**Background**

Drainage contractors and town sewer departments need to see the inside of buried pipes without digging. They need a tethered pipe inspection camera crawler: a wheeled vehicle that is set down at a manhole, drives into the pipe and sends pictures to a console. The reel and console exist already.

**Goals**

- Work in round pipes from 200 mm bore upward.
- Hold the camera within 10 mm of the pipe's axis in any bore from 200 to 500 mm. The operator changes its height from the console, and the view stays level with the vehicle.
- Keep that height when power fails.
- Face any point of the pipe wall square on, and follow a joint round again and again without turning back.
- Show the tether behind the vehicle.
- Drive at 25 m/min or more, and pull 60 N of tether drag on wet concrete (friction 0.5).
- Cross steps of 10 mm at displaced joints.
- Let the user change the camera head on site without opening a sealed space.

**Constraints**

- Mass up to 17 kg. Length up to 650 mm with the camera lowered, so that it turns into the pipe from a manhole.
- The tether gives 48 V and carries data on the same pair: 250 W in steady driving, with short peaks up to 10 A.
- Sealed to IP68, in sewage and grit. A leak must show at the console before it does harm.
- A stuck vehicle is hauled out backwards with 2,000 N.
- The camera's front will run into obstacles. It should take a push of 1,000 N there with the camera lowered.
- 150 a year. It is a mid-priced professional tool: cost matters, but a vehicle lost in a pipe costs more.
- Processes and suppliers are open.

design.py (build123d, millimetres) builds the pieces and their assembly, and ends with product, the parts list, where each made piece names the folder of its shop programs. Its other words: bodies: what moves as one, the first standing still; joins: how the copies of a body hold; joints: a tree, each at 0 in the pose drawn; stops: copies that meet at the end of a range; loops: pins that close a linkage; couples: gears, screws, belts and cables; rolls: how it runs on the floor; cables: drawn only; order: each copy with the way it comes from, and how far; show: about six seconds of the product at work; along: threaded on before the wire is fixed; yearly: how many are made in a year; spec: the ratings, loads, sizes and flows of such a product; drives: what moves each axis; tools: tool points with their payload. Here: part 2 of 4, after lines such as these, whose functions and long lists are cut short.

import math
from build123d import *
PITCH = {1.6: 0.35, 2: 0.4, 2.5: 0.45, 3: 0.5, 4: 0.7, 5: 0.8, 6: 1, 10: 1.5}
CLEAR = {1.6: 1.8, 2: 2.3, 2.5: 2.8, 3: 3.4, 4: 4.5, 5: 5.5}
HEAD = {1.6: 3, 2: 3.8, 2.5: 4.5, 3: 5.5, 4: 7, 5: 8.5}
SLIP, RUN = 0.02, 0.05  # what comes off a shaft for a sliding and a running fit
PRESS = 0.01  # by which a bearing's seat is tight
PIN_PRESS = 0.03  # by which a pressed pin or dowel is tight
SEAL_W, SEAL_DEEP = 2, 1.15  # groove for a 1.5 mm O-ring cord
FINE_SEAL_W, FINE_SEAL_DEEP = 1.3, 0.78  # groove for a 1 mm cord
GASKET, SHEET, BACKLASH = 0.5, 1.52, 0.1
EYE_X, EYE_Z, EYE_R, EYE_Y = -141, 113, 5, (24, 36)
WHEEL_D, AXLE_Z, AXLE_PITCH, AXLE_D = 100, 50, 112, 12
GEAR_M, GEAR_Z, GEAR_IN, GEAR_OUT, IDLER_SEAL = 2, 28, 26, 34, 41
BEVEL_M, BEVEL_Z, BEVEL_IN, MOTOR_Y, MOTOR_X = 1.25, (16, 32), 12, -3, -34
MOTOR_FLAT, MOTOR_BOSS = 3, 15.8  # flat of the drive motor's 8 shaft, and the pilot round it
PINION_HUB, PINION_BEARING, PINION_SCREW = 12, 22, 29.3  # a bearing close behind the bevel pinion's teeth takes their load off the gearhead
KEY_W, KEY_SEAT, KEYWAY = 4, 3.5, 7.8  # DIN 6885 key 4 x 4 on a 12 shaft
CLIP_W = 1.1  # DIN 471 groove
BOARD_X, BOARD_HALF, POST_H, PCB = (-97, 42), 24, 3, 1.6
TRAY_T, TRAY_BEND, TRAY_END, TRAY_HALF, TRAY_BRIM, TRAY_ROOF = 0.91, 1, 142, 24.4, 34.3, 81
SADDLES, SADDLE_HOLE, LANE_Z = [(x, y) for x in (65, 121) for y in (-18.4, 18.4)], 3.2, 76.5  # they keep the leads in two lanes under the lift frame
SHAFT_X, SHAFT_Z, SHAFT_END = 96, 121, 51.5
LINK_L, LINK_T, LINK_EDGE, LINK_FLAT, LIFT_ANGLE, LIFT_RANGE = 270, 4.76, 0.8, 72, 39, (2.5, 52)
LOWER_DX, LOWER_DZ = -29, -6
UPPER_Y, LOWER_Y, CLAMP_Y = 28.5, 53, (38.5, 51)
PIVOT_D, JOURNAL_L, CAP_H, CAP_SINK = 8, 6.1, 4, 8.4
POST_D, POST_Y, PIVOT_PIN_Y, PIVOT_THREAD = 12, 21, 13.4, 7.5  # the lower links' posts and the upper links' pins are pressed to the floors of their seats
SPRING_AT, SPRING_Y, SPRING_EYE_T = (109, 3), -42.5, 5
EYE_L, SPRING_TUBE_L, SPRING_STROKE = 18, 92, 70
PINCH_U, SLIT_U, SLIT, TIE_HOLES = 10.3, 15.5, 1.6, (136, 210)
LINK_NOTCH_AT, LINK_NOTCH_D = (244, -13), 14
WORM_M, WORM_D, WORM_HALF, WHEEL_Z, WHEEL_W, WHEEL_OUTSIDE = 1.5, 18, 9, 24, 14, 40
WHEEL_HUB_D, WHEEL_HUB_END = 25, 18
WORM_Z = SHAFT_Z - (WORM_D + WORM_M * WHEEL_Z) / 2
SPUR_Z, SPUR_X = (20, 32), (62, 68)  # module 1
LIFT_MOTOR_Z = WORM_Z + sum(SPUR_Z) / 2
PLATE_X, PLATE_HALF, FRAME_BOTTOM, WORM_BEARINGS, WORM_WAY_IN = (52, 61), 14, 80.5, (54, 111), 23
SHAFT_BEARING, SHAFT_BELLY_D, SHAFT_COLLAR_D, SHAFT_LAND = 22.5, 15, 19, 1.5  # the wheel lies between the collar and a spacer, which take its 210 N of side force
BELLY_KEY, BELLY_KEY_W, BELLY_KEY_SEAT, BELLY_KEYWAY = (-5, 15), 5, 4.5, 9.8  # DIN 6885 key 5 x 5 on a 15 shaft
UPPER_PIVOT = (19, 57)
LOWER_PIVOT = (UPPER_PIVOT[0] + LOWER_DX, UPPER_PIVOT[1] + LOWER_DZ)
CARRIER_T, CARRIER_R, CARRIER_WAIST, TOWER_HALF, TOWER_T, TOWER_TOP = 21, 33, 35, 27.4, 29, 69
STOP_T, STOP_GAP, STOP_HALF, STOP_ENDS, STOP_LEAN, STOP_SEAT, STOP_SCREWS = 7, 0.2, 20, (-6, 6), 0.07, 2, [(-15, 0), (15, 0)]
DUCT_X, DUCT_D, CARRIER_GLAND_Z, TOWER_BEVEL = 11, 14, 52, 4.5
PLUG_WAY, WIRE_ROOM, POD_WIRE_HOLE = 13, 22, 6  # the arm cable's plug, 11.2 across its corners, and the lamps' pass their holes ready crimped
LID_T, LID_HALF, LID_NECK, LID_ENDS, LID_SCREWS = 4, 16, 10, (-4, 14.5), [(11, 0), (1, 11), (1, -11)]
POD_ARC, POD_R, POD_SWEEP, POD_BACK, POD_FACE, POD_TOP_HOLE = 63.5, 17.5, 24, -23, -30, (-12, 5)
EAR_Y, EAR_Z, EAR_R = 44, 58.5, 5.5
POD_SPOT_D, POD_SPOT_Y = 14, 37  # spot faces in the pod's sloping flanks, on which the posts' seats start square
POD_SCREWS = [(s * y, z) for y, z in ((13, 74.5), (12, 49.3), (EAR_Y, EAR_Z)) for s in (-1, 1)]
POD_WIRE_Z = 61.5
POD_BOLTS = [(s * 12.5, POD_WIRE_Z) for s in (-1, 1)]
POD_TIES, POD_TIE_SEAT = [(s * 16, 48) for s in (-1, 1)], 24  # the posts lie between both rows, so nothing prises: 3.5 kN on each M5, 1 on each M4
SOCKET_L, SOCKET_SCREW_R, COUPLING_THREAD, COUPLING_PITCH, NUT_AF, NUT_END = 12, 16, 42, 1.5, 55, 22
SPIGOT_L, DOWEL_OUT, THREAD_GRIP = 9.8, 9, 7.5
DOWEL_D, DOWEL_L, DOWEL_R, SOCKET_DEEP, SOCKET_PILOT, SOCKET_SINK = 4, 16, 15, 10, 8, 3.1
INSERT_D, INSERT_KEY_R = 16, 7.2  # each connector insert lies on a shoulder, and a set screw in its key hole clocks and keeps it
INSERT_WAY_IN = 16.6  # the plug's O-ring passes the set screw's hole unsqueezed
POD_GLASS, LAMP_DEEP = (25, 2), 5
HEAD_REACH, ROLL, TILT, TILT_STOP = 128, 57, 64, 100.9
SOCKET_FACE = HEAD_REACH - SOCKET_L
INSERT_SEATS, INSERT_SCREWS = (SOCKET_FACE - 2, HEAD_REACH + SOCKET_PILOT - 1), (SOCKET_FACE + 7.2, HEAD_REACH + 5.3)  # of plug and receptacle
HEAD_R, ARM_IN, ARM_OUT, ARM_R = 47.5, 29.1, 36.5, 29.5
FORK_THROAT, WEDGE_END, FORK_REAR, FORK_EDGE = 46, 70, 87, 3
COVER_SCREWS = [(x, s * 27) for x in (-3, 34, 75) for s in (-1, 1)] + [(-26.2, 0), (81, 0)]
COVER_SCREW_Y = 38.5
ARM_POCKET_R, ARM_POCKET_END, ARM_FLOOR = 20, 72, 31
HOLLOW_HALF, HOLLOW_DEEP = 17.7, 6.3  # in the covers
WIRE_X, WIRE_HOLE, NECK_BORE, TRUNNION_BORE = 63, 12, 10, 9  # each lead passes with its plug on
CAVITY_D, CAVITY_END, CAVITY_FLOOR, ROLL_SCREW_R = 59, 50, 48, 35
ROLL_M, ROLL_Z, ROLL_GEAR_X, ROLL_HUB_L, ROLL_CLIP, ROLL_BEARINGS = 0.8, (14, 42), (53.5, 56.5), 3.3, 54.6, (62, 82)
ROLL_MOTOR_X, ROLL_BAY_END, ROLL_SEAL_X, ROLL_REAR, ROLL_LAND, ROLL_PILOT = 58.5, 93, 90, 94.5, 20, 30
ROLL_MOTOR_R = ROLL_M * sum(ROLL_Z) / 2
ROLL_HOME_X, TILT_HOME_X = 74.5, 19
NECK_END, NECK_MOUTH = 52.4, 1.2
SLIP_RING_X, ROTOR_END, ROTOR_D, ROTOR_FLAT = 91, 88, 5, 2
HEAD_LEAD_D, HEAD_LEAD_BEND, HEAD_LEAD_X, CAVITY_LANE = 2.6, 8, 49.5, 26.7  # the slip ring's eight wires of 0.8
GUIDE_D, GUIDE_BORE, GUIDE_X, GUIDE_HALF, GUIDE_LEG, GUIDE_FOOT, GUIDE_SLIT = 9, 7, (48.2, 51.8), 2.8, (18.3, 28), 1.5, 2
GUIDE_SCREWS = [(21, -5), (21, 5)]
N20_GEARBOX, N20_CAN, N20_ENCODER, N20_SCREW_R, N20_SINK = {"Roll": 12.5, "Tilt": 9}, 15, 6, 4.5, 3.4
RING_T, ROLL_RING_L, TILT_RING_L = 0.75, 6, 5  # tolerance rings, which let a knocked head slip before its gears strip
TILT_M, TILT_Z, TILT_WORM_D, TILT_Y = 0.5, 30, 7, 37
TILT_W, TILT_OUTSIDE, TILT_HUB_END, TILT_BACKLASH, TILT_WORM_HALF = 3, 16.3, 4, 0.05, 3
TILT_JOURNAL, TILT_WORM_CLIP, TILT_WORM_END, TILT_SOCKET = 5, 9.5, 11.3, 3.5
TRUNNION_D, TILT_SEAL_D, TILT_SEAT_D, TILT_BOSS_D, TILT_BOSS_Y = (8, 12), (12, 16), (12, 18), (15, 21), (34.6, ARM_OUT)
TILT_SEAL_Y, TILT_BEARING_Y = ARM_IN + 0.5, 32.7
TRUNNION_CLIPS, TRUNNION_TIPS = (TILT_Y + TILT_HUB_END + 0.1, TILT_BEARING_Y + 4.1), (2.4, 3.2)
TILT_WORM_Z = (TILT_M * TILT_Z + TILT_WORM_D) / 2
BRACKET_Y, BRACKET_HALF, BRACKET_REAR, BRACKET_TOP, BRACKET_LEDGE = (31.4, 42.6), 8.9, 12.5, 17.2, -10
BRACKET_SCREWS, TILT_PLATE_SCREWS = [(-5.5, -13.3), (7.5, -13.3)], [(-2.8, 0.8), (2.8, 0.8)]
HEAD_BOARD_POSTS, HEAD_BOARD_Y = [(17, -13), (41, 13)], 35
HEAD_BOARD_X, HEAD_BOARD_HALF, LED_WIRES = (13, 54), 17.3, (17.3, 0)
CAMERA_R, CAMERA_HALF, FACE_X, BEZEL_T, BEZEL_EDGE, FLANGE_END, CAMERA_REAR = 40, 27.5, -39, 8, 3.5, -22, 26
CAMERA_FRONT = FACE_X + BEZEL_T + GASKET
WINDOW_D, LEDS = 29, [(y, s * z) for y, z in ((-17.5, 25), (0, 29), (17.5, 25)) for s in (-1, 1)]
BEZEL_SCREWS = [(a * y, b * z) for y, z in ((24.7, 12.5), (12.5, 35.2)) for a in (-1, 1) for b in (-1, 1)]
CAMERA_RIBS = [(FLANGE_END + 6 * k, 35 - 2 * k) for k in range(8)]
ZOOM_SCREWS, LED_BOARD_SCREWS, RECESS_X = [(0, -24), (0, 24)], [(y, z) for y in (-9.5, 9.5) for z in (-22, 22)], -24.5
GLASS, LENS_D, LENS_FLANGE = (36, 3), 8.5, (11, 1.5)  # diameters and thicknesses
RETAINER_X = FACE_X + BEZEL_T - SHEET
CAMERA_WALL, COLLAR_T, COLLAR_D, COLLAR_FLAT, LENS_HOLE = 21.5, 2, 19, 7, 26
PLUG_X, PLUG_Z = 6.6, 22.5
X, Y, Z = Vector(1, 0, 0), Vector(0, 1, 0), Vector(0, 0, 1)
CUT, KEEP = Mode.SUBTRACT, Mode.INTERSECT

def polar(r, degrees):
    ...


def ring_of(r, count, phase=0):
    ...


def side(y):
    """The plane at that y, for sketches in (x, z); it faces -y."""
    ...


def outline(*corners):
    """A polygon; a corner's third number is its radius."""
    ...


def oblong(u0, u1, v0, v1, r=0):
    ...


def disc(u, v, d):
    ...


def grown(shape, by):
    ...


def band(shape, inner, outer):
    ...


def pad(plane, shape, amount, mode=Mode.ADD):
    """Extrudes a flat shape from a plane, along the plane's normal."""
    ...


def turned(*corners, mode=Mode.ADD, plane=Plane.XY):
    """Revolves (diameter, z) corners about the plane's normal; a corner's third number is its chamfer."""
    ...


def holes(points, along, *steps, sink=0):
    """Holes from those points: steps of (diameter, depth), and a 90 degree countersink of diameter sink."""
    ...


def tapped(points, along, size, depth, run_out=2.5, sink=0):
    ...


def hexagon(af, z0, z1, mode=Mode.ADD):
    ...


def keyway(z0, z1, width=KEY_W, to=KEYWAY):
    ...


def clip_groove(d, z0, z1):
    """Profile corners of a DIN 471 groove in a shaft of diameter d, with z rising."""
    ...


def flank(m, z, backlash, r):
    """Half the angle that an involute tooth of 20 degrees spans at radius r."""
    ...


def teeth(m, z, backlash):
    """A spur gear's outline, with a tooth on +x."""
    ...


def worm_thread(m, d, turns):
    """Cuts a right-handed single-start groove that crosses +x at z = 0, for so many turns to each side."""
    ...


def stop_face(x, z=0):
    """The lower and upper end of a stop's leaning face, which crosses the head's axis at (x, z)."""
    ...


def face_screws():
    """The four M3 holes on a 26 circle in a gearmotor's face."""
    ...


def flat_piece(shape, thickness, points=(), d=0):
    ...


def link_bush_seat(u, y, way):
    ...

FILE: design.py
def make_left_upper_link():
    """In its own frame: x from the lift shaft toward the carrier is negative, z is across."""
    inner, outer = -UPPER_Y, -UPPER_Y - LINK_T
    with BuildPart() as link:
        shape = outline((0, -10), (-62, -8), (-LINK_L, -9.5), (-LINK_L, 9.5), (-62, 12), (0, 10)) + disc(0, 0, 20) + disc(-LINK_L, 0, 19)
        pad(side(inner), shape, CLAMP_Y[1] - UPPER_Y)
        pad(Plane.XY.offset(-15), outline((15, -CLAMP_Y[0]), (-46, -CLAMP_Y[0], 8), (-62, inner, 8), (-LINK_L - 15, inner), (-LINK_L - 15, outer), (-64, outer, 8), (-22, -CLAMP_Y[1], 8), (15, -CLAMP_Y[1])), 30, KEEP)
        # The flat bar's outer edge is bevelled
        with BuildPart(mode=CUT):
            pad(side(outer), oblong(-LINK_L - 15, -LINK_FLAT, -15, 15), -LINK_EDGE)
            with BuildPart(mode=CUT) as bar:
                pad(side(inner), shape, LINK_T)
                chamfer(bar.edges().group_by(Axis.Y)[0], LINK_EDGE)
        # Notch for the lower link's post, which comes into it as the arm folds, and a shallow one near the carrier
        post = [Vector(LOWER_DX, LOWER_DZ).rotate(Axis.Z, LIFT_RANGE[0] + a) for a in (0, 15)]
        with BuildSketch(side(inner)) as notch:
            SlotCenterPoint((post[0] + post[1]) / 2, post[0], 13.2)
        extrude(notch.sketch, CLAMP_Y[1] - UPPER_Y, mode=CUT)
        pad(side(inner), disc(-LINK_NOTCH_AT[0], LINK_NOTCH_AT[1], LINK_NOTCH_D), LINK_T, CUT)
        holes([(0, -CLAMP_Y[1], 0)], Y, (12 + SLIP, 14))
        pad(side(-CLAMP_Y[1]), oblong(0, KEYWAY, -KEY_W / 2, KEY_W / 2), -14, CUT)
        pad(side(-CLAMP_Y[1]), outline((0, -SLIT / 2), (-SLIT_U - SLIT / 2, -SLIT / 2, 0.9), (-SLIT_U - SLIT / 2, 14), (-SLIT_U + SLIT / 2, 14), (-SLIT_U + SLIT / 2, SLIT / 2), (0, SLIT / 2)), -14, CUT)
        middle = -sum(CLAMP_Y) / 2
        holes([(-PINCH_U, middle, 12)], -Z, (CLEAR[4], 12), (7.5, 6))
        holes([(-PINCH_U, middle, 0)], -Z, (4, 12))
        link_bush_seat(-LINK_L, outer, 1)
        holes([(-u, outer, 1 + v) for u in TIE_HOLES for v in (-5.2, 5.2)], Y, (4.2, LINK_T))
        holes([(-SPRING_AT[0], outer, SPRING_AT[1])], Y, (4, LINK_T))
    return link.part


def make_right_upper_link():
    with BuildPart() as link:
        add(mirror(make_left_upper_link(), Plane.XZ, mode=Mode.PRIVATE))
    return link.part


def make_lower_link():
    with BuildPart() as link:
        pad(Plane.XY, outline((0, -8), (-46, -4, 20), (-LINK_L, -9.5), (-LINK_L, 9.5), (-50, 15, 12), (1.1, 7.92)) + disc(0, 0, 16) + disc(-LINK_L, 0, 19), LINK_T)
        chamfer(link.edges().group_by(Axis.Z)[0] + link.edges().group_by(Axis.Z)[-1], LINK_EDGE)
        holes([(0, 0, 0), (-LINK_L, 0, 0)], Z, (10, LINK_T))
    return link.part


def make_pivot_cap():
    """A cone washer that keeps an eye on its journal."""
    with BuildPart() as cap:
        turned((CLEAR[4], 0), (14.5, 0), (14.5, 1), (10.5, CAP_H), (CAP_SINK, CAP_H), (CLEAR[4], CAP_H - (CAP_SINK - CLEAR[4]) / 2))
    return cap.part


def pivot(seat, length):
    """A pressed shank with its journal in one piece. The tap drill runs through, and lets the air out of the seat."""
    d, journal, end, core = seat + PIN_PRESS, PIVOT_D - RUN, length + JOURNAL_L, 4 - PITCH[4]
    with BuildPart() as pin:
        turned((core, 0), (d, 0, 0.5), (d, length), (journal, length), (journal, end, 0.3), (core, end))
        holes([(0, 0, end)], -Z, (4, PIVOT_THREAD))
    return pin.part


def make_pivot_post():
    return pivot(POST_D, LOWER_Y + 5 - JOURNAL_L - POST_Y)


def make_pivot_pin():
    return pivot(PIVOT_D, TOWER_HALF - PIVOT_PIN_Y)


def make_rod_spacer():
    length, journal = -SPRING_Y - SPRING_EYE_T / 2 - 0.1 - UPPER_Y - LINK_T, PIVOT_D - RUN
    end = length + SPRING_EYE_T + 0.2
    with BuildPart() as spacer:
        turned((CLEAR[4], 0), (13, 0, 0.3), (13, 3), (12, 3), (12, 3.8), (13, 3.8), (13, length, 0.3), (journal, length), (journal, end, 0.3), (CLEAR[4], end))
    return spacer.part


def make_eye_sleeve():
    collar = -SPRING_Y - SPRING_EYE_T / 2 - 0.1 - EYE_Y[1]
    with BuildPart() as sleeve:
        turned((5.2, 0), (10, 0, 0.3), (10, collar), (PIVOT_D - RUN, collar), (PIVOT_D - RUN, collar + SPRING_EYE_T + 0.2, 0.2), (5.2, collar + SPRING_EYE_T + 0.2))
    return sleeve.part


# ---------------------------------------------------------------- carrier and pod

def socket_screws():
    return ring_of(SOCKET_SCREW_R, 4, 45)


def pod_seal():
    """What the O-ring between carrier and pod goes round: the wire hole and both bolts."""
    return oblong(-16, 16, POD_WIRE_Z - 4, POD_WIRE_Z + 4, 3.5)


def make_carrier():
    r = CARRIER_R
    with BuildPart() as carrier:
        pad(Plane.YZ, oblong(-r, r, 0, CARRIER_WAIST) + disc(0, 0, 2 * r), CARRIER_T)
        chamfer([e for e in carrier.edges().group_by(Axis.X)[0] if e.center().Z < CARRIER_WAIST - 1], 3)
        pad(side(TOWER_HALF), outline((0, CARRIER_WAIST - 1), (CARRIER_T, CARRIER_WAIST - 1), (CARRIER_T, 40, 3.5), (TOWER_T, 40, 2), (TOWER_T, TOWER_TOP, 4), (0, TOWER_TOP)), 2 * TOWER_HALF)
        holes([(TOWER_T, 0, CARRIER_GLAND_Z)], -X, (16 + 2 * FINE_SEAL_W, FINE_SEAL_DEEP), (16, 9.5), (14.5, 12.5), (PLUG_WAY, TOWER_T - DUCT_X))  # M16 x 1.5 gland
        for s in (-1, 1):
            pad(Plane.YZ, outline((s * TOWER_HALF, TOWER_TOP - TOWER_BEVEL), (s * TOWER_HALF, TOWER_TOP), (s * (TOWER_HALF - TOWER_BEVEL), TOWER_TOP)), TOWER_T, CUT)
            holes([(UPPER_PIVOT[0], s * TOWER_HALF, UPPER_PIVOT[1])], -s * Y, (PIVOT_D, TOWER_HALF - PIVOT_PIN_Y), sink=PIVOT_D + 0.6)
            tapped([(11, s * r, 9)], -s * Y, 5, 7)
        # Wire duct from the lid down to the socket, and the threads of socket, pod and lid
        holes([(DUCT_X, 0, TOWER_TOP)], -Z, (DUCT_D, TOWER_TOP), (DUCT_D + 2 * SEAL_W, SEAL_DEEP))
        holes([(0, 0, 0)], X, (24, SOCKET_PILOT + 0.4), (WIRE_ROOM, CARRIER_T - 2.5), sink=25.2)
        holes([(0, 0, POD_WIRE_Z)], X, (POD_WIRE_HOLE, DUCT_X))
        pad(Plane.YZ, band(pod_seal(), 0.2, 0.2 + SEAL_W), SEAL_DEEP, CUT)
        tapped([(0, u, v) for u, v in socket_screws()], X, 3, 8)
        tapped([(0, y, z) for y, z in POD_BOLTS], X, 4, 8.5)
        holes([(TOWER_T, y, z) for y, z in POD_TIES], -X, (CLEAR[5], TOWER_T), (9, TOWER_T - POD_TIE_SEAT))
        tapped([(DUCT_X + u, v, TOWER_TOP) for u, v in LID_SCREWS], -Z, 2, 4.6, 2)
        tapped([(CARRIER_T, y, z) for y, z in STOP_SCREWS], -X, 3, 7)
    return carrier.part


def make_carrier_stop():
    """Its flat back is faced to leave the gap to the nose's stop with the arm down."""
    low, high = stop_face(CARRIER_T + STOP_T)
    with BuildPart() as stop:
        pad(side(STOP_HALF), outline((CARRIER_T, low[1]), low, high, (CARRIER_T, high[1])), 2 * STOP_HALF)
        holes([(TOWER_T, y, z) for y, z in STOP_SCREWS], -X, (CLEAR[3], TOWER_T - CARRIER_T), (6, TOWER_T - CARRIER_T - STOP_SEAT))
    return stop.part


def make_carrier_lid():
    """A rounded tongue that runs back from the pod."""
    half = [(0.2 - DUCT_X, LID_NECK), (LID_ENDS[0], LID_NECK, 3.3), (LID_ENDS[0], LID_HALF, 2.5), (LID_ENDS[1], LID_HALF, 12)]
    with BuildPart() as lid:
        pad(Plane.XY, outline(*half, *[(c[0], -c[1], *c[2:]) for c in half[::-1]]), LID_T)
        chamfer(lid.edges().group_by(Axis.Z)[-1], 0.8)
        turned((0, -4), (DUCT_D - 0.2, -4, 0.5), (DUCT_D - 0.2, 0), (0, 0))
        holes([(u, v, LID_T) for u, v in LID_SCREWS], -Z, (CLEAR[2], LID_T), (4.2, 2))
    return lid.part


def lamps():
    return [polar(POD_ARC, 90 + s * POD_SWEEP) for s in (-1, 1)]


def arc_slot(r):
    """A slot of half-width r that curves about the head's axis from lamp to lamp."""
    with BuildSketch() as slot:
        SlotArc(Edge.make_three_point_arc(lamps()[0], (0, POD_ARC), lamps()[1]), 2 * r)
    return slot.sketch


def pod_outline():
    with BuildSketch() as shape:
        add(arc_slot(POD_R))
        with Locations((-EAR_Y, EAR_Z), (EAR_Y, EAR_Z)):
            Circle(EAR_R)
        fillet([v for v in shape.vertices() if abs(v.X) > 40], 3.3)
    return shape.sketch


def pod_room():
    with BuildSketch() as room:
        add(arc_slot(6))
        with Locations(*lamps()):
            Circle(10.2)
    return room.sketch


def make_pod():
    with BuildPart() as pod:
        pad(Plane.YZ.offset(POD_BACK), pod_outline(), -POD_BACK)
        pad(Plane.YZ.offset(POD_BACK), pod_room(), LAMP_DEEP, CUT)
        tapped([(POD_BACK, y, z) for y, z in POD_SCREWS], X, 2.5, 5)
        holes([(POD_BACK, y, z) for y, z in POD_BOLTS], X, (CLEAR[4], -POD_BACK), (7.5, -POD_BACK - 5))
        holes([(POD_BACK, 0, POD_WIRE_Z)], X, (POD_WIRE_HOLE, -POD_BACK))
        tapped([(0, y, z) for y, z in POD_TIES], -X, 5, 12.5)
        tapped([(*POD_TOP_HOLE, POD_ARC + POD_R)], -Z, 3, 5)  # blind, for an accessory
        for s in (-1, 1):
            mouth = (LOWER_PIVOT[0], s * POD_SPOT_Y, LOWER_PIVOT[1])
            holes([mouth], s * Y, (POD_SPOT_D, EAR_Y + EAR_R - POD_SPOT_Y))
            holes([mouth], -s * Y, (POST_D, POD_SPOT_Y - POST_Y), sink=POST_D + 0.6)
    return pod.part


def glass_ring(d):
    """The bore of the O-ring that seals a glass of that diameter."""
    return d - 4


def glass_groove(d, u=0, v=0):
    mean = glass_ring(d) + 1.5
    return disc(u, v, mean + SEAL_W) - disc(u, v, mean - SEAL_W)


def glass_seat(plane, d, thick):
    """A recess for a glass, with the groove for its O-ring in the floor."""
    holes([plane.origin], plane.z_dir, (d + 0.3, thick), sink=d + 0.9)
    pad(plane.offset(thick), glass_groove(d), SEAL_DEEP, CUT)


def make_pod_bezel():
    thick = POD_BACK - GASKET - POD_FACE
    with BuildPart() as bezel:
        pad(Plane.YZ.offset(POD_FACE), pod_outline(), thick)
        chamfer(bezel.edges().group_by(Axis.X)[0], 1.2)
        holes([(POD_FACE, y, z) for y, z in lamps()], X, (19, thick), sink=25)
        # Each glass is clamped between an O-ring in the bezel and the gasket on the pod's face, which bears the water's push
        for y, z in lamps():
            glass_seat(Plane((POD_FACE + thick, y, z), z_dir=-X), *POD_GLASS)
        holes([(POD_FACE, y, z) for y, z in POD_SCREWS], X, (CLEAR[2.5], thick), (5, 2.8))
    return bezel.part


def make_pod_gasket():
    return flat_piece(grown(pod_outline(), -0.3) - pod_room(), GASKET, POD_SCREWS, CLEAR[2.5])


# ---------------------------------------------------------------- coupling and head; turned pieces have the head's x as their z


def make_socket():
    back, d = HEAD_REACH, 24 - RUN
    with BuildPart() as socket:
        turned((22, SOCKET_FACE, 0.6), (COUPLING_THREAD, SOCKET_FACE, 1), (COUPLING_THREAD, back - 2.5), (39.6, back - 2.5), (39.6, back), (d, back), (d, back + 1.3), (d - 2.3, back + 1.3), (d - 2.3, back + 1.3 + SEAL_W),
               (d, back + 1.3 + SEAL_W), (d, back + SOCKET_PILOT, 0.4), (13, back + SOCKET_PILOT), (13, INSERT_SEATS[1]), (INSERT_D, INSERT_SEATS[1]), (INSERT_D, SOCKET_FACE + SOCKET_DEEP, 0.7),
               (22, SOCKET_FACE + SOCKET_DEEP))
        holes([(u, v, SOCKET_FACE) for u, v in socket_screws()], Z, (CLEAR[3], SOCKET_L), (6, SOCKET_SINK))  # the heads fill these, so the dowel can't enter them
        holes([(0, DOWEL_R, SOCKET_FACE)], Z, (DOWEL_D + 0.1, DOWEL_OUT + 0.5), sink=DOWEL_D + 0.9)
        holes([(12, 0, INSERT_SCREWS[1])], -X, (2, 5))
    return socket.part


def make_coupling_nut():
    back, front, corner = HEAD_REACH - 1, HEAD_REACH - NUT_END, NUT_AF / math.cos(math.radians(30))
    with BuildPart() as nut:
        turned((37.3, front, 0.5), (NUT_AF - 3, front), (corner - 1.5, front + 4), (corner - 1.5, back - 2.5), (NUT_AF - 1, back), (42.6, back), (42.6, SOCKET_FACE + THREAD_GRIP),
               (COUPLING_THREAD, SOCKET_FACE + THREAD_GRIP), (COUPLING_THREAD, SOCKET_FACE - 1), (42.6, SOCKET_FACE - 1), (42.6, SOCKET_FACE - 4), (37.3, SOCKET_FACE - 4))
        with BuildSketch(Plane.XY.offset(front)):
            RegularPolygon(NUT_AF / 2, 6, major_radius=False)
        extrude(amount=back - front, mode=KEEP)
    return nut.part


def make_neck():
    face, d, clip, shoulder = SOCKET_FACE, 22 - RUN, ROLL_CLIP, ROLL_REAR + 0.5
    with BuildPart() as neck:
        turned((NECK_BORE, NECK_END, NECK_MOUTH), (15, NECK_END, 0.3), *clip_groove(15, clip - CLIP_W, clip), (15, ROLL_BEARINGS[1] + 5), (17.8, ROLL_BEARINGS[1] + 5), (17.8, 88), (ROLL_LAND, 88, 0.8),
               (ROLL_LAND, shoulder), (37, shoulder, 0.6), (37, face - 4), (40, face - 4), (40, face, 0.3), (d, face), (d, face + 2.5), (d - 2.3, face + 2.5), (d - 2.3, face + 2.5 + SEAL_W),
               (d, face + 2.5 + SEAL_W), (d, face + SPIGOT_L, 0.6), (INSERT_WAY_IN, face + SPIGOT_L, 0.3), (INSERT_WAY_IN, INSERT_SCREWS[0] - 1.5), (INSERT_D, INSERT_SCREWS[0] - 2.5),
               (INSERT_D, INSERT_SEATS[0]), (12.6, INSERT_SEATS[0]), (12.6, SLIP_RING_X), (NECK_BORE, SLIP_RING_X))
        holes([(7.5, 0, ROLL_HOME_X)], -X, (3.1, 1.7))  # for the home magnet
        holes([(11, 0, INSERT_SCREWS[0])], -X, (2, 4))
        holes([(0, DOWEL_R, face)], -Z, (DOWEL_D - 0.03, DOWEL_L - DOWEL_OUT), (DOWEL_D - 0.2, DOWEL_L - DOWEL_OUT + 1.5))
    return neck.part


def roll_screws():
    return [polar(ROLL_SCREW_R, a) for a in (55, 125, 235, 305)]


def roll_plate_screws():
    return [polar(20.5, a) for a in (50, 130, 270)]


def roll_bay():
    return oblong(-7.2, 7.2, ROLL_MOTOR_R - 6.2, ROLL_MOTOR_R + 6.2, 3.3)


def make_roll_housing():
    d, seat, (front, rear), face = CAVITY_D - RUN, 24 - PRESS, ROLL_BEARINGS, ROLL_MOTOR_X
    with BuildPart() as housing:
        turned((seat, face - 1.5, 0.4), (ROLL_PILOT - 2 * RUN, face - 1.5, 0.3), (ROLL_PILOT - 2 * RUN, face), (48, face, 0.5), (48, FORK_REAR - 1), (d, FORK_REAR - 1, 0.3), (d, FORK_REAR), (77, FORK_REAR),
               (77, FORK_REAR + 4, 1), (64, FORK_REAR + 4), (61, ROLL_REAR), (26, ROLL_REAR, 0.5), (26, ROLL_SEAL_X), (seat, ROLL_SEAL_X, 0.3), (seat, rear), (20.5, rear), (20.5, front + 5), (seat, front + 5))
        holes([(u, v, FORK_REAR + 4) for u, v in roll_screws()], -Z, (CLEAR[2.5], 4), (5, 2))
        # Bay for the roll motor with its encoder, the threads for its plate and the wire guide, and the home switch's hole
        pad(Plane.XY.offset(face), roll_bay(), ROLL_BAY_END - face, CUT)
        tapped([(u, v, face) for u, v in roll_plate_screws() + GUIDE_SCREWS], Z, 2, 5.2)
        holes([(24, 0, ROLL_HOME_X)], -X, (3.1, 15))
    return housing.part


def guide_foot():
    return oblong(GUIDE_LEG[0], 24, -8, 8, 1.5)


def make_roll_motor_plate():
    with BuildPart() as plate:
        pad(Plane.XY, disc(0, 0, 47) + oblong(-8, 8, 0, ROLL_MOTOR_R + 4.5, 2) + guide_foot(), SHEET)
        holes([(0, 0, 0)], Z, (ROLL_PILOT, SHEET))
        holes([(0, ROLL_MOTOR_R, 0)], Z, (4.1, SHEET))
        holes([(s * N20_SCREW_R, ROLL_MOTOR_R, 0) for s in (-1, 1)], Z, (CLEAR[1.6], SHEET), sink=N20_SINK)
        holes([(u, v, 0) for u, v in roll_plate_screws() + GUIDE_SCREWS], Z, (CLEAR[2], SHEET))
    return plate.part


def make_wire_guide():
    """It turns with the fork. Its tube drives the slip ring's rotor by a flat and shields the lead in the neck; its arm takes the lead past the roll gear, in a channel that the cavity's floor shuts."""
    (front, roof), (leg, tip), plate, end = GUIDE_X, GUIDE_LEG, ROLL_MOTOR_X - SHEET, SLIP_RING_X - 0.5
    half, socket, collar = HEAD_LEAD_D / 2 + 0.1, ROTOR_D + 0.2, GUIDE_D + 2.8
    with BuildPart() as guide:
        pad(side(GUIDE_HALF), outline((0, front), (tip, front, HEAD_LEAD_BEND), (tip, plate), (leg, plate), (leg, roof), (0, roof)), 2 * GUIDE_HALF)
        pad(Plane.XY.offset(plate), guide_foot(), -GUIDE_FOOT)
        turned((0, front), (collar, front), (collar, roof), (GUIDE_D, roof + 1.4), (GUIDE_D, end, 0.4), (0, end))
        turned((0, front), (GUIDE_BORE, front), (GUIDE_BORE, ROTOR_END - 3), (socket, ROTOR_END - 1), (socket, end), (0, end), mode=CUT)
        pad(Plane.XY.offset(ROTOR_END - 1), oblong(-2, 2, -3, -ROTOR_FLAT - 0.1), end - ROTOR_END + 0.6)
        turned((0, end - 0.4), (socket, end - 0.4), (socket + 0.8, end), (0, end), mode=CUT)
        # The channel, and a slit through which the lead is pressed in with its plug on
        floor, saddle = HEAD_LEAD_X + half, CAVITY_LANE - half
        pad(side(half), outline((0, front), (tip, front), (tip, plate + 1), (saddle, plate + 1), (saddle, floor, HEAD_LEAD_BEND - half), (GUIDE_BORE / 2 - 0.3, floor, 3.3), (GUIDE_BORE / 2 - 0.3, plate), (0, plate)), 2 * half, CUT)
        pad(Plane.XY.offset(front), oblong(-GUIDE_SLIT / 2, GUIDE_SLIT / 2, 0, collar), end - front, CUT)
        holes([(u, v, plate) for u, v in GUIDE_SCREWS], -Z, (CLEAR[2], GUIDE_FOOT))
    return guide.part


def make_roll_gear():
    with BuildPart() as gear:
        pad(Plane.XY.offset(ROLL_GEAR_X[0]), teeth(ROLL_M, ROLL_Z[1], BACKLASH), ROLL_GEAR_X[1] - ROLL_GEAR_X[0])
        turned((0, ROLL_GEAR_X[1]), (22, ROLL_GEAR_X[1]), (22, ROLL_BEARINGS[0] - 0.5), (17.8, ROLL_BEARINGS[0] - 0.5), (17.8, ROLL_BEARINGS[0]), (0, ROLL_BEARINGS[0]))
        holes([(0, 0, ROLL_GEAR_X[0])], Z, (26, ROLL_CLIP - ROLL_GEAR_X[0]))
        holes([(0, 0, ROLL_CLIP)], Z, (15 + SLIP, 10), (15 + 2 * RING_T, ROLL_RING_L))
    return gear.part


def make_roll_pinion():
    with BuildPart() as pinion:
        pad(Plane.XY.offset(ROLL_GEAR_X[0]), teeth(ROLL_M, ROLL_Z[0], BACKLASH), ROLL_GEAR_X[1] - ROLL_GEAR_X[0])
        pad(Plane.XY.offset(ROLL_GEAR_X[0]), disc(0, 0, 8.5), -ROLL_HUB_L)
        holes([(0, 0, ROLL_GEAR_X[1])], -Z, (3 + SLIP, 7))
        holes([(0, 4.25, ROLL_GEAR_X[0] - ROLL_HUB_L / 2)], -Y, (2, 4))
    return pinion.part


def arm_pocket(inset=0):
    r, end = ARM_POCKET_R - inset, ARM_POCKET_END - inset
    return outline((0, -r), (end, -r, 5), (end, r, 5), (0, r)) + disc(0, 0, 2 * r)


def drive_pocket():
    """The -y arm keeps a ledge for the tilt bracket's screws."""
    with BuildSketch() as pocket:
        add(arm_pocket() & oblong(-ARM_R, FORK_REAR, BRACKET_LEDGE, ARM_R))
        fillet(pocket.vertices().group_by(Axis.Y)[0], 5)
    return pocket.sketch


def head_barrel():
    turned((0, -ARM_R), (2 * HEAD_R, -ARM_R), (2 * HEAD_R, FORK_REAR, FORK_EDGE), (0, FORK_REAR), plane=Plane.YZ)


def make_fork():
    with BuildPart() as fork:
        head_barrel()
        rise = (HEAD_R + 3 - ARM_R) / (HEAD_R - ARM_R) * (WEDGE_END - FORK_THROAT)
        half = [(FORK_THROAT, ARM_R, 5), (FORK_THROAT + rise, HEAD_R + 3), (FORK_REAR, HEAD_R + 3)]
        pad(side(ARM_OUT), outline((0, ARM_R), *half, *[(c[0], -c[1], *c[2:]) for c in half[::-1]], (0, -ARM_R)) + disc(0, 0, 2 * ARM_R), 2 * ARM_OUT, KEEP)
        pad(side(ARM_IN), oblong(-ARM_R - 1, FORK_THROAT, -50, 50), 2 * ARM_IN, CUT)
        # Cavity of the roll drive, and the pockets under the covers
        holes([(FORK_REAR, 0, 0)], -X, (CAVITY_D, FORK_REAR - CAVITY_END), (CAVITY_D - 4, FORK_REAR - CAVITY_FLOOR))
        pad(Plane.YZ.offset(FORK_REAR), disc(0, 0, CAVITY_D + 2 + 2 * SEAL_W) - disc(0, 0, CAVITY_D + 2), -SEAL_DEEP, CUT)
        tapped([(FORK_REAR, u, v) for u, v in roll_screws()], -X, 2.5, 5)
        for k, (s, pocket) in enumerate(((-1, drive_pocket()), (1, arm_pocket()))):
            top = TILT_BOSS_Y[k]
            pad(side(s * ARM_OUT), pocket, s * (ARM_OUT - ARM_FLOOR), CUT)
            pad(side(s * ARM_OUT), band(arm_pocket(), 1.2, 1.2 + SEAL_W), s * SEAL_DEEP, CUT)
            pad(side(s * ARM_FLOOR), disc(0, 0, TILT_BOSS_D[k] - 2 * SLIP), s * (ARM_FLOOR - top))
            holes([(0, s * top, 0)], -s * Y, (TILT_SEAT_D[k] - PRESS, top - TILT_BEARING_Y), (TILT_SEAL_D[k] - PRESS, top - TILT_SEAL_Y), (TRUNNION_D[k] + 0.5, top - ARM_IN), sink=TILT_SEAT_D[k] + 0.5)
            holes([(WIRE_X, s * ARM_FLOOR, 0)], -s * Y, (WIRE_HOLE, 4))
            tapped([(x, s * ARM_OUT, z) for x, z in COVER_SCREWS], -s * Y, 2.5, 4.7, 2)
        tapped([(x, -ARM_OUT, z) for x, z in BRACKET_SCREWS], Y, 2.5, 4.7, 2)
        for x, z in HEAD_BOARD_POSTS:
            pad(side(ARM_FLOOR), disc(x, z, 5), ARM_FLOOR - HEAD_BOARD_Y)
        tapped([(x, HEAD_BOARD_Y, z) for x, z in HEAD_BOARD_POSTS], -Y, 2, 4, 1.5)
    return fork.part


def make_fork_cover():
    """On the +y arm."""
    with BuildPart() as cover:
        with BuildPart():
            pad(side(ARM_OUT), oblong(0, FORK_REAR, -ARM_R, ARM_R) + disc(0, 0, 2 * ARM_R), ARM_OUT - HEAD_R - 1)
        with BuildPart(mode=KEEP):
            head_barrel()
        with BuildSketch(Plane.XY) as bevel:
            add(outline((-ARM_R, HEAD_R - 3), (-ARM_R + 4, HEAD_R + 1), (-ARM_R, HEAD_R + 1)))
        revolve(Rot(0, -90, 0) * bevel.sketch, Axis.Y, 180, mode=CUT)
        holes([(x, HEAD_R, z) for x, z in COVER_SCREWS], -Y, (CLEAR[2.5], 12), (5, HEAD_R - COVER_SCREW_Y))
        # Hollow for the tilt drive or the head board
        pad(side(ARM_OUT), oblong(-13, ARM_POCKET_END - 2, -HOLLOW_HALF, HOLLOW_HALF, 5), -HOLLOW_DEEP, CUT)
        pad(side(ARM_OUT), arm_pocket(9.5), -8, CUT)
    return cover.part


def trunnion(size, clip, tip, bore):
    """Along z, from the head's axis. The collar's flat lies on a step in the camera housing, and turns it; the tapered end leads it through its O-ring."""
    d, back, end = size - SLIP, CAMERA_WALL - COLLAR_T, clip + tip
    with BuildPart() as pin:
        turned((bore, back), (COLLAR_D, back, 0.3), (COLLAR_D, CAMERA_WALL), (d, CAMERA_WALL), *clip_groove(d, clip, clip + (CLIP_W if size > 8 else 0.9)), (d, end - 1), (d - 0.8, end), (bore, end, 0.5) if bore else (0, end))
        pad(Plane.XY.offset(back), oblong(COLLAR_FLAT - SLIP, COLLAR_D, -COLLAR_D, COLLAR_D), COLLAR_T, CUT)
    return pin.part


def make_drive_trunnion():
    return trunnion(TRUNNION_D[0], TRUNNION_CLIPS[0], TRUNNION_TIPS[0], 0)


def make_wire_trunnion():
    return trunnion(TRUNNION_D[1], TRUNNION_CLIPS[1], TRUNNION_TIPS[1], TRUNNION_BORE)


def make_tilt_bush():
    """Carries the drive trunnion: 500 N presses on it with 31 MPa."""
    bore, d, lip, end = TRUNNION_D[0] - SLIP + RUN, TILT_SEAT_D[0], TILT_BOSS_Y[0] - TILT_BEARING_Y, 2.4
    with BuildPart() as bush:
        turned((bore, 0, 0.2), (d, 0, 0.25), (d, lip), (d + 1.2, lip), (d + 1.2, end), (bore, end, 0.2))
    return bush.part


def n20_socket():
    """The motor's flatted shaft slides in this, and so takes torque but no thrust."""
    return disc(0, 0, 3 + 2 * SLIP) & oblong(-2, 2, -2, 1 + SLIP)

def make_tilt_worm():
    tip, d, half, clip, end = TILT_WORM_D + 2 * TILT_M, TILT_JOURNAL, TILT_WORM_HALF, TILT_WORM_CLIP, TILT_WORM_END
    with BuildPart() as worm:
        turned((0, -end), (d, -end, 0.3), *clip_groove(d, -clip - 0.7, -clip), (d, -half), (tip, -half), (tip, half), (d, half), *clip_groove(d, clip, clip + 0.7), (d, end, 0.3), (0, end))
        worm_thread(TILT_M, TILT_WORM_D, 3)
        holes([(0, 0, -end)], Z, (3.2, end + TILT_SOCKET))
        pad(Plane.XY.offset(TILT_SOCKET), n20_socket(), end - TILT_SOCKET, CUT)
    return worm.part


def make_tilt_bracket():
    """Carries the worm between two bearings. Its bore fits the boss round the tilt bearing, which sets the worm's distance from its wheel."""
    (inner, outer), half, rear = BRACKET_Y, BRACKET_HALF, BRACKET_REAR
    with BuildPart() as bracket:
        pad(side(-inner), outline((-11, -17, 4), (rear, -17, 2), (rear, 4), (half, 4, 1.7), (half, BRACKET_TOP), (-half, BRACKET_TOP), (-half, 4, 1.7), (-11, 4)), outer - inner)
        pad(side(-inner), oblong(-11, rear, -17, BRACKET_LEDGE + 0.3), ARM_OUT - inner, CUT)
        holes([(0, -inner, 0)], -Y, (TILT_BOSS_D[0], outer - inner), sink=TILT_BOSS_D[0] + 0.6)
        holes([(0, -outer, 0)], Y, (TILT_M * (TILT_Z + 2) + 0.8, outer - TILT_BOSS_Y[0]))
        for s in (-1, 1):
            holes([(s * half, -TILT_Y, TILT_WORM_Z)], -s * X, (9 - PRESS, 2 * half), sink=9.4)
        holes([(x, -outer, z) for x, z in BRACKET_SCREWS], Y, (CLEAR[2.5], outer - ARM_OUT), (5, outer - COVER_SCREW_Y))
        holes([(rear, y - TILT_Y, z) for y, z in TILT_PLATE_SCREWS], -X, (2, 6))
    return bracket.part


def make_tilt_motor_plate():
    with BuildPart() as plate:
        pad(Plane.XY, oblong(-5.5, 5.5, -2.5, BRACKET_TOP + 0.3, 1), SHEET)
        holes([(0, TILT_WORM_Z, 0)], Z, (4.1, SHEET))
        holes([(0, TILT_WORM_Z + s * N20_SCREW_R, 0) for s in (-1, 1)], Z, (CLEAR[1.6], SHEET))
        holes([(u, v, 0) for u, v in TILT_PLATE_SCREWS], Z, (CLEAR[2], SHEET))
    return plate.part


def head_board_outline():
    return oblong(*HEAD_BOARD_X, -HEAD_BOARD_HALF, HEAD_BOARD_HALF, 1)


def make_head_board():
    return flat_piece(head_board_outline(), PCB, [(x, -z) for x, z in HEAD_BOARD_POSTS], 2.2)


def camera_outline(r=CAMERA_R, half=CAMERA_HALF):
    return disc(0, 0, 2 * r) & oblong(-half, half, -r - 1, r + 1)


def camera_recess():
    with BuildSketch() as recess:
        add(camera_outline(34.3, CAMERA_WALL))
        fillet(recess.vertices(), 2.1)
    return recess.sketch


def make_camera_housing():
    with BuildPart() as housing:
        pad(Plane.YZ.offset(CAMERA_FRONT), camera_outline(), FLANGE_END - CAMERA_FRONT)
        # Cooling ribs step down toward the back
        top = [c for x, z in CAMERA_RIBS for c in ((x, z - 2.5), (x + 3.3, z - 2.5), (x + 3.3, z), (x + 6, z))]
        pad(side(CAMERA_HALF), outline(*top, *[(x, -z) for x, z in top[::-1]]), 2 * CAMERA_HALF)
        # Room for the camera block, seats of the trunnions and their O-rings, the steps for their flats, the home magnet and the fill plug
        pad(Plane.YZ.offset(CAMERA_FRONT), camera_recess(), RECESS_X - CAMERA_FRONT, CUT)
        for half, floor in ((CAMERA_WALL, COLLAR_FLAT), (CAMERA_WALL - COLLAR_T, CAMERA_REAR - 3)):
            pad(Plane.YZ.offset(CAMERA_FRONT), oblong(-half, half, -15.5, 15.5, 5.7), floor - CAMERA_FRONT, CUT)
        for s, d in zip((-1, 1), TRUNNION_D):
            holes([(0, s * CAMERA_HALF, 0)], -s * Y, (d + 2 * SEAL_DEEP, SEAL_W), (d, CAMERA_HALF - CAMERA_WALL), sink=d + 2 * SEAL_DEEP + 0.6)
        holes([(TILT_HOME_X, CAMERA_HALF, 0)], -Y, (6.1, 3.3))
        tapped([(CAMERA_FRONT, y, z) for y, z in BEZEL_SCREWS], X, 2.5, 5, 2)
        tapped([(RECESS_X, y, z) for y, z in ZOOM_SCREWS], X, 2, 5.2)
        holes([(PLUG_X, 0, 36)], -Z, (4, 22), (4 + 2 * FINE_SEAL_W, 36 - PLUG_Z + FINE_SEAL_DEEP), (8.2, 36 - PLUG_Z))
    return housing.part


def make_bezel():
    with BuildPart() as bezel:
        turned((WINDOW_D, FACE_X, 1.3), (2 * CAMERA_R, FACE_X, BEZEL_EDGE), (2 * CAMERA_R, FACE_X + BEZEL_T), (WINDOW_D, FACE_X + BEZEL_T))
        flat = [(CAMERA_HALF - BEZEL_EDGE, FACE_X), (CAMERA_HALF, FACE_X + BEZEL_EDGE), (CAMERA_HALF, FACE_X + BEZEL_T)]
        pad(side(CAMERA_R + 1), outline(*flat, *[(-u, v) for u, v in flat[::-1]]), 2 * CAMERA_R + 2, KEEP)
        holes([(y, z, FACE_X) for y, z in LEDS], Z, (LENS_D + 0.1, BEZEL_T), sink=11.4)
        holes([(y, z, FACE_X) for y, z in BEZEL_SCREWS], Z, (CLEAR[2.5], BEZEL_T))
        with BuildSketch(Plane.XY.offset(FACE_X)) as notches:
            for y, z in BEZEL_SCREWS:
                out = Vector(y, 0 if abs(y) > abs(z) else z).normalized()
                SlotCenterPoint(Vector(y, z) + 3 * out, (y, z), 5.8)
        extrude(notches.sketch, 4.5, mode=CUT)
        # Window and lenses go in from behind onto O-rings; the retainer clamps them, and bears the water's push
        pad(Plane.XY.offset(RETAINER_X), camera_recess(), SHEET, CUT)
        glass_seat(Plane((0, 0, RETAINER_X), z_dir=-Z), *GLASS)
        holes([(y, z, FACE_X + BEZEL_T) for y, z in LEDS], -Z, (LENS_FLANGE[0] + 0.2, SHEET + LENS_FLANGE[1] + FINE_SEAL_DEEP))
        tapped([(y, z, RETAINER_X) for y, z in LED_BOARD_SCREWS], -Z, 2, 3.5, 2)
    return bezel.part


def make_camera_gasket():
    return flat_piece(camera_outline() - camera_recess(), GASKET, BEZEL_SCREWS, 2.6)


def led_board_outline():
    return grown(camera_recess(), -0.4) - disc(0, 0, LENS_HOLE)


def make_glass_retainer():
    return flat_piece(led_board_outline() - [disc(0, 0, WINDOW_D), *[disc(y, z, 5.4) for y, z in LEDS]], SHEET, LED_BOARD_SCREWS, CLEAR[2])


def make_led_board():
    return flat_piece(led_board_outline(), PCB, [(-y, z) for y, z in LED_BOARD_SCREWS], 2.2)



def round_part(*corners):
    with BuildPart() as part:
        turned(*corners)
    return part.part


def sleeve(bore, d, z0, z1):
    return round_part((bore, z0), (d, z0), (d, z1), (bore, z1))


def screw(name):
    """By its name in the standards: ISO4762 socket cap, ISO7380 button, ISO7046 countersunk with a cross recess, or ISO4026 set screw."""
    standard, size = name.split()
    d, length = map(float, size[1:].split("x"))
    head, top, key = {"ISO4762": ([(d, 0), (HEAD.get(d, d), 0), (HEAD.get(d, d), d, 0.1 * d)], d, 0.8 * d),
                      "ISO7380": ([(d, 0), (1.9 * d, 0), (1.9 * d, 0.1 * d), (1.6 * d, 0.36 * d), (0.9 * d, 0.55 * d)], 0.55 * d, 0.62 * d),
                      "ISO7046": ([(d, -0.55 * d), (2.1 * d, 0)], 0, None),
                      "ISO4026": ([(d, 0)], 0, 0.5 * d)}[standard]
    with BuildPart() as part:
        turned((0, -length), (d, -length, 0.12 * d), *head, (0, top))
        if key:
            hexagon(key, top - 0.45 * d, top, CUT)
        else:
            for plane in (Plane.XZ, Plane.YZ):
                pad(plane.offset(-d / 8), outline((-0.55 * d, 0), (-0.2 * d, -d / 2), (0.2 * d, -d / 2), (0.55 * d, 0)), d / 4, CUT)
    return part.part


def bearing_rings(bore, d, width, flange=None):
    race = bore + 0.32 * (d - bore)
    top = [(d, width - 0.6), (flange, width - 0.6), (flange, width)] if flange else [(d, width, 0.25)]
    return round_part((bore, 0, 0.25), (race, 0), (race, width), (bore, width, 0.25)), round_part((race + 0.4, 0), (d, 0, 0.25), *top, (race + 0.4, width))


def circlip(d, thick=1):
    root = clip_groove(d, 0, 0)[1][0]
    with BuildPart() as clip:
        pad(Plane.XY, disc(0, -0.025 * d, root + 0.3 * d) - disc(0, 0, root) - oblong(-0.08 * d, 0.08 * d, 0, d), thick)
    return clip.part


def key(width, length):
    """Along z about its middle, standing on y = 0."""
    with BuildPart() as part:
        with BuildSketch(Plane.XZ):
            SlotOverall(length, width, rotation=90)
        extrude(amount=-width)
    return part.part


def tolerance_ring(shaft_d, bore, z0, z1):
    """Its waves are squeezed between shaft and bore."""
    return sleeve(shaft_d - 0.04, bore + 0.04, z0, z1)


def lip_seal(bore, d, width):
    """Open toward +z, where the water is: its pressure closes the lip."""
    wall = (d - bore) / 3
    return round_part((bore + wall, 0), (d, 0), (d, width), (d - wall, width), (d - wall, 1.2), (bore + wall, 1.2), (bore + wall, width - 0.3), (bore, width - 0.3), (bore, 1))


def double_seal(bore, d, width):
    """Two sprung lips back to back, with grease between them: the water closes the outer one, and the hull's charge the inner."""
    half = [(bore + 1.5, 0.2), (bore, 1.5), (bore, width / 2 - 0.5), (bore + 3, width / 2 - 0.5), (bore + 3, 0.75), (d - 3, 0.75), (d - 3, width / 2), (d, width / 2)]
    return round_part(*[(c, width / 2 + z) for c, z in half], *[(c, width / 2 - z) for c, z in half[::-1]])


def o_ring(bore, cord):
    with BuildPart() as ring:
        Torus((bore + cord) / 2, cord / 2)
    return ring.part


def laid_o_ring(shape, away):
    """A 1.5 mm O-ring laid in the groove that runs so far outside a shape; z = 0 is the groove's floor."""
    path = grown(shape, away + SEAL_W / 2).wire()
    section = Plane(path @ 0, z_dir=path % 0) * disc(0, 0, 1.5)
    with BuildPart() as ring:
        add(Pos(0, 0, 0.75) * Solid.sweep(section.face(), path))
    return ring.part


def worm_wheel_gap(m, z, worm_d, outside, backlash, h):
    """The gap that a hob of the worm's form leaves on +x, so far from the wheel's middle plane."""
    pitch_r, reach = m * z / 2, worm_d / 2 + 1.25 * m
    centres = pitch_r + worm_d / 2
    root = centres - math.sqrt(reach ** 2 - h ** 2) + 0.01

    def wall(r, hand):
        angles = []
        for roll in (k / 400 for k in range(-300, 301)):
            off = centres - r * math.cos(roll)
            if math.hypot(off, h) <= reach:
                half = (math.pi * m / 2 + backlash) / 2 - (math.hypot(off, h) - worm_d / 2) * math.tan(math.radians(20))
                angles.append(hand * (roll - (r * math.sin(roll) - m / 2 * math.atan2(h, off)) / pitch_r) + half / pitch_r)
        return *polar(r, hand * math.degrees(max(angles))), h
    radii = [root + (outside / 2 + m / 5 - root) * k / 6 for k in range(7)]
    left, right = ([wall(r, hand) for r in radii] for hand in (1, -1))
    return Wire([Edge.make_spline(left), Edge.make_line(left[-1], right[-1]), Edge.make_spline(right[::-1]), Edge.make_line(right[0], left[0])])


def throated_teeth(m, z, worm_d, outside, backlash, width):
    """Cuts a blank to its worm, centred on z = 0 with a tooth on +x."""
    gap = Solid.make_loft([worm_wheel_gap(m, z, worm_d, outside, backlash, (width / 2 + 0.2) * k / 4) for k in range(-4, 5)])
    Torus((m * z + worm_d) / 2, worm_d / 2 - m, mode=CUT)
    add([Rot(0, 0, 360 * (k + 0.5) / z) * gap for k in range(z)], mode=CUT)


def worm_wheel():
    half, bore = WHEEL_W / 2, SHAFT_BELLY_D + SLIP
    with BuildPart() as wheel:
        turned((bore, -half, 0.4), (WHEEL_OUTSIDE, -half), (WHEEL_OUTSIDE, half), (WHEEL_HUB_D, half), (WHEEL_HUB_D, WHEEL_HUB_END), (bore, WHEEL_HUB_END, 0.4))
        throated_teeth(WORM_M, WHEEL_Z, WORM_D, WHEEL_OUTSIDE, BACKLASH, WHEEL_W)
        keyway(-half, WHEEL_HUB_END, BELLY_KEY_W, BELLY_KEYWAY)
    return wheel.part


def tilt_wheel():
    half, bore, nose = TILT_W / 2, TRUNNION_D[0], -TILT_W / 2 - 0.3
    with BuildPart() as wheel:
        turned((bore, nose), (9.4, nose), (9.4, -half), (TILT_OUTSIDE, -half), (TILT_OUTSIDE, half), (13.4, half), (13.4, TILT_HUB_END), (bore, TILT_HUB_END))
        throated_teeth(TILT_M, TILT_Z, TILT_WORM_D, TILT_OUTSIDE, TILT_BACKLASH, TILT_W)
        holes([(0, 0, TILT_HUB_END)], -Z, (bore + 2 * RING_T, TILT_RING_L))
    return wheel.part


def bevel_gear(z, bore, front, hub, phase):
    """Straight bevel gear along z, with its cone's apex at the origin; hub lists the corners behind its teeth."""
    m, cone = BEVEL_M, math.atan2(z, sum(BEVEL_Z) - z)
    reach, virtual = m * z / 2 / math.sin(cone), z / math.cos(cone)
    spot = lambda k, h: (2 * k * (reach * math.sin(cone) + h * math.cos(cone)), k * (reach * math.cos(cone) - h * math.sin(cone)))
    toe, radii = 1 - 7 / reach, [m * (virtual / 2 + h) for h in (-1.25, -0.6, 0, 0.6, 1.2)]
    wall = [polar(r, 180 / virtual - flank(m, virtual, 0.2, r)) for r in radii]
    gap = [(u - m * virtual / 2, v) for u, v in wall] + [(u - m * virtual / 2, -v) for u, v in wall[::-1]]
    along, out = Vector(math.sin(cone), 0, math.cos(cone)), Vector(math.cos(cone), 0, -math.sin(cone))
    cutter = Solid.make_loft([Wire.make_polygon([(along * reach + out * h + Y * t) * k for h, t in gap]) for k in (toe - 0.05, 1.05)], ruled=True)
    back = hub[-1][1]
    under = spot(toe, (reach * math.cos(cone) - front / toe) / math.sin(cone))
    with BuildPart() as gear:
        turned((bore, front), under, spot(toe, m), spot(1, m), spot(1, -2 * m), (hub[0][0], spot(1, -2 * m)[1]), *hub, (bore, back))
        add([Rot(0, 0, phase + 360 * k / z) * cutter for k in range(z)], mode=CUT)
        if z == BEVEL_Z[1]:
            keyway(front, back)
        else:
            pad(Plane.XY.offset(front), disc(0, 0, bore + 0.4) & oblong(-bore, bore, MOTOR_FLAT + SLIP, bore), back - front)
            holes([(0, PINION_HUB / 2, PINION_SCREW)], -Y, (3, PINION_HUB / 2))
    return gear.part


def gearmotor(d, gear_l, motor_d, length, shaft_d):
    """Planetary gearmotor, face on z = 0."""
    with BuildPart() as case:
        turned((0, -length), (motor_d, -length, 1), (motor_d, -gear_l), (d, -gear_l), (d, 0, 0.5), (MOTOR_BOSS, 0), (MOTOR_BOSS, 2), (shaft_d + 0.1, 2), (shaft_d + 0.1, -10), (0, -10))
        holes([(u, v, 0) for u, v in face_screws()], -Z, (3, 6))
    return case.part


def motor_shaft(d, flat, inside, length):
    with BuildPart() as shaft:
        turned((0, -inside), (d, -inside), (d, length, 0.3), (0, length))
        pad(side(flat), oblong(-d, d, 2.2, length), -d, CUT)
    return shaft.part


def n20_case(gearbox):
    """Gearbox, can and encoder, behind the face at z = 0."""
    with BuildPart() as case:
        pad(Plane.XY, oblong(-6, 6, -5, 5), -gearbox)
        pad(Plane.XY.offset(-gearbox), disc(0, 0, 12) & oblong(-7, 7, -5, 5), -N20_CAN)
        pad(Plane.XY.offset(-gearbox - N20_CAN), oblong(-6, 6, -5, 5, 1), -N20_ENCODER)
        pad(Plane.XY, disc(0, 0, 4), 0.7)
        holes([(0, 0, 0.7)], -Z, (3.1, 5.7))
        holes([(s * N20_SCREW_R, 0, 0) for s in (-1, 1)], -Z, (1.6, 2.2))
    return case.part


def gland():
    with BuildPart() as part:
        turned((0, -8), (16, -8), (16, 16), (18.4, 16), (18.4, 25, 2), (0, 25))
        hexagon(19, 0, 3.5)
        hexagon(19, 7, 16)
        holes([(0, 0, 25)], -Z, (8.2, 33))
    return part.part


def insert(z0, z1, key_at, seal):
    d, root = INSERT_D - RUN, INSERT_D - 2 * SEAL_DEEP
    with BuildPart() as part:
        turned((0, z0), (d, z0), (d, seal), (root, seal), (root, seal + SEAL_W), (d, seal + SEAL_W), (d, z1), (0, z1))
        holes([(INSERT_KEY_R, 0, key_at)], X, (2 + RUN, 1))
    return part.part


def slip_ring_rotor():
    with BuildPart() as part:
        turned((0, ROTOR_END), (ROTOR_D, ROTOR_END, 0.3), (ROTOR_D, 96.05), (7, 96.05), (7, 99.95), (0, 99.95))
        pad(Plane.XY.offset(ROTOR_END), oblong(-ROTOR_D, ROTOR_D, -ROTOR_D, -ROTOR_FLAT), SLIP_RING_X - ROTOR_END, CUT)
    return part.part


def mated_pair(thick, wide, long):
    return flat_piece(oblong(-thick / 2, thick / 2, -wide / 2, wide / 2, 0.4), long)


def wire_saddle():
    """It stands on z = 0 with its barbed stud through the tray; the leads run along x, and are pressed in through the slit."""
    with BuildPart() as part:
        pad(Plane.YZ.offset(-2), oblong(-5, 5, 0, 7.4, 0.8) - oblong(-4.1, 4.1, 2.8, 6.4, 0.8) - oblong(-0.3, 0.3, 5, 8), 4)
        turned((0, 0), (SADDLE_HOLE - 0.1, 0), (SADDLE_HOLE - 0.1, -TRAY_T), (SADDLE_HOLE + 0.7, -TRAY_T), (2, -4), (0, -4))
        pad(Plane.XY, oblong(-0.5, 0.5, -3, 3), -4, CUT)
    return part.part


def led_lens():
    """Its flange's back is at z = 0."""
    d, thick = LENS_FLANGE
    return round_part((0, -5.3), (4, -5.3), (LENS_D, -4.7), (LENS_D, -thick), (d, -thick), (d, 0), (0, 0))


def module(plate, thick, block, high, points, d):
    """An electronic unit: a plate with its holes, and the block of parts on it."""
    with BuildPart() as part:
        pad(Plane.XY, plate, thick)
        pad(Plane.XY, block, high)
        holes([(u, v, 0) for u, v in points], Z, (d, high))
    return part.part


def zoom_camera():
    with BuildPart() as part:
        pad(Plane.XY.offset(RECESS_X - 1.5), oblong(-14.5, 14.5, -14.5, 14.5, 3), 48)
        pad(Plane.XY.offset(RECESS_X - 1.5), oblong(-4, 4, -27, 27, 2), 1.5)
        turned((0, -30.5), (15, -30.5), (21, -32), (24, -32), (24, RECESS_X), (0, RECESS_X))
        holes([(u, v, RECESS_X) for u, v in ZOOM_SCREWS], -Z, (CLEAR[2], 1.5))
    return part.part


def tether_connector():
    with BuildPart() as part:
        turned((0, -10), (16, -10), (16, 0), (20, 0), (20, 14, 0.8), (15, 14), (15, 6), (0, 6))
        hexagon(22, 0, 4)
        for u, v in ring_of(4, 5) + [(0, 0)]:
            pad(Plane.XY.offset(6), disc(u, v, 1.5), 6)
    return part.part


def fill_valve():
    with BuildPart() as part:
        turned((0, -8), (8, -8), (8, 3), (9.5, 3), (9.5, 10, 1), (0, 10))
        hexagon(13, 0, 3)
    return part.part


def tow_eye():
    with BuildPart() as part:
        turned((0, -17), (10, -17), (10, 0), (25, 0), (25, 4), (19, 8), (0, 8))
        with Locations((0, 0, 22.5)):
            Torus(17.5, 5, rotation=(90, 0, 0))
    return part.part


def spring_eye():
    """The hole is along z at the origin; the shank points to +x."""
    with BuildPart() as part:
        pad(Plane.XY.offset(-SPRING_EYE_T / 2), disc(0, 0, 14) + oblong(0, 10, -5, 5), SPRING_EYE_T)
        turned((0, 8.5), (10.6, 8.5, 1), (10.6, EYE_L), (6, EYE_L), (6, EYE_L - 8), (0, EYE_L - 8), plane=Plane.YZ)
        holes([(0, 0, -5)], Z, (PIVOT_D, 10))
    return part.part


# ---------------------------------------------------------------- places

def frame(origin, z_dir, x_dir=None):
    return Location(Plane(origin, x_dir=x_dir, z_dir=z_dir))


def screws_at(place, points, along):
    return [place * frame(p, -along) for p in points]


def spot(place, x=0, y=0, z=0):
    return (place * Pos(x, y, z)).position


def way(place, v):
    return spot(place, *v) - spot(place)


def meshing(direction, spin, z1, z2):
    """The angle of the second of two spur gears, which lies in that direction from the first."""
    return direction + 180 + 180 / z2 + (direction - spin) * z1 / z2


def worm_spin(contact, m, z, sense):
    """The angle of a worm whose wheel it touches at that angle from one of the wheel's teeth."""
    past = round(contact * z / 360) - contact * z / 360
    return -360 * sense * past


HERE, AXIAL = Location(), Location(Plane.YZ)
BANKS = [HERE, Rot(0, 0, 180)]  # left, and right turned end for end
TOOTH = 360 / GEAR_Z
station = lambda bank, x: bank * frame((x, 0, AXLE_Z), -Y, X)
STATIONS = [station(bank, k * AXLE_PITCH) for bank in BANKS for k in (-1, 0, 1)]
AXLES = [place * Rot(0, 0, n * TOOTH) for place, n in zip(STATIONS, (14, 0, 5) * 2)]
SHORT, LONG = [0, 2, 3, 5], [1, 4]
IDLERS = [station(bank, k * AXLE_PITCH / 2) for bank in BANKS for k in (-1, 1)]
APEXES = [bank * frame((0, MOTOR_Y, AXLE_Z), -X, -Y) for bank in BANKS]
MOTORS = [apex * Pos(0, 0, -MOTOR_X) * Rot(0, 180, 0) for apex in APEXES]

ARM = Pos(SHAFT_X, 0, SHAFT_Z) * Rot(0, LIFT_ANGLE, 0)
LOWER_ARM = Pos(LOWER_DX, 0, LOWER_DZ) * ARM
SHAFT = ARM * frame((0, 0, 0), Y, Z)
WORM_ANGLE = 90 + worm_spin(180 - LIFT_ANGLE, WORM_M, WHEEL_Z, -1)
WORM = Pos(SHAFT_X, 0, WORM_Z) * AXIAL * Rot(0, 0, WORM_ANGLE)
LIFT_GEAR = WORM * Pos(0, 0, SPUR_X[0] - SHAFT_X)
LIFT_MOTOR = Pos(PLATE_X[0], 0, LIFT_MOTOR_Z) * AXIAL
LIFT_OUTPUT = LIFT_MOTOR * Rot(0, 0, meshing(90, WORM_ANGLE, SPUR_Z[1], SPUR_Z[0]) % (360 / SPUR_Z[0]))
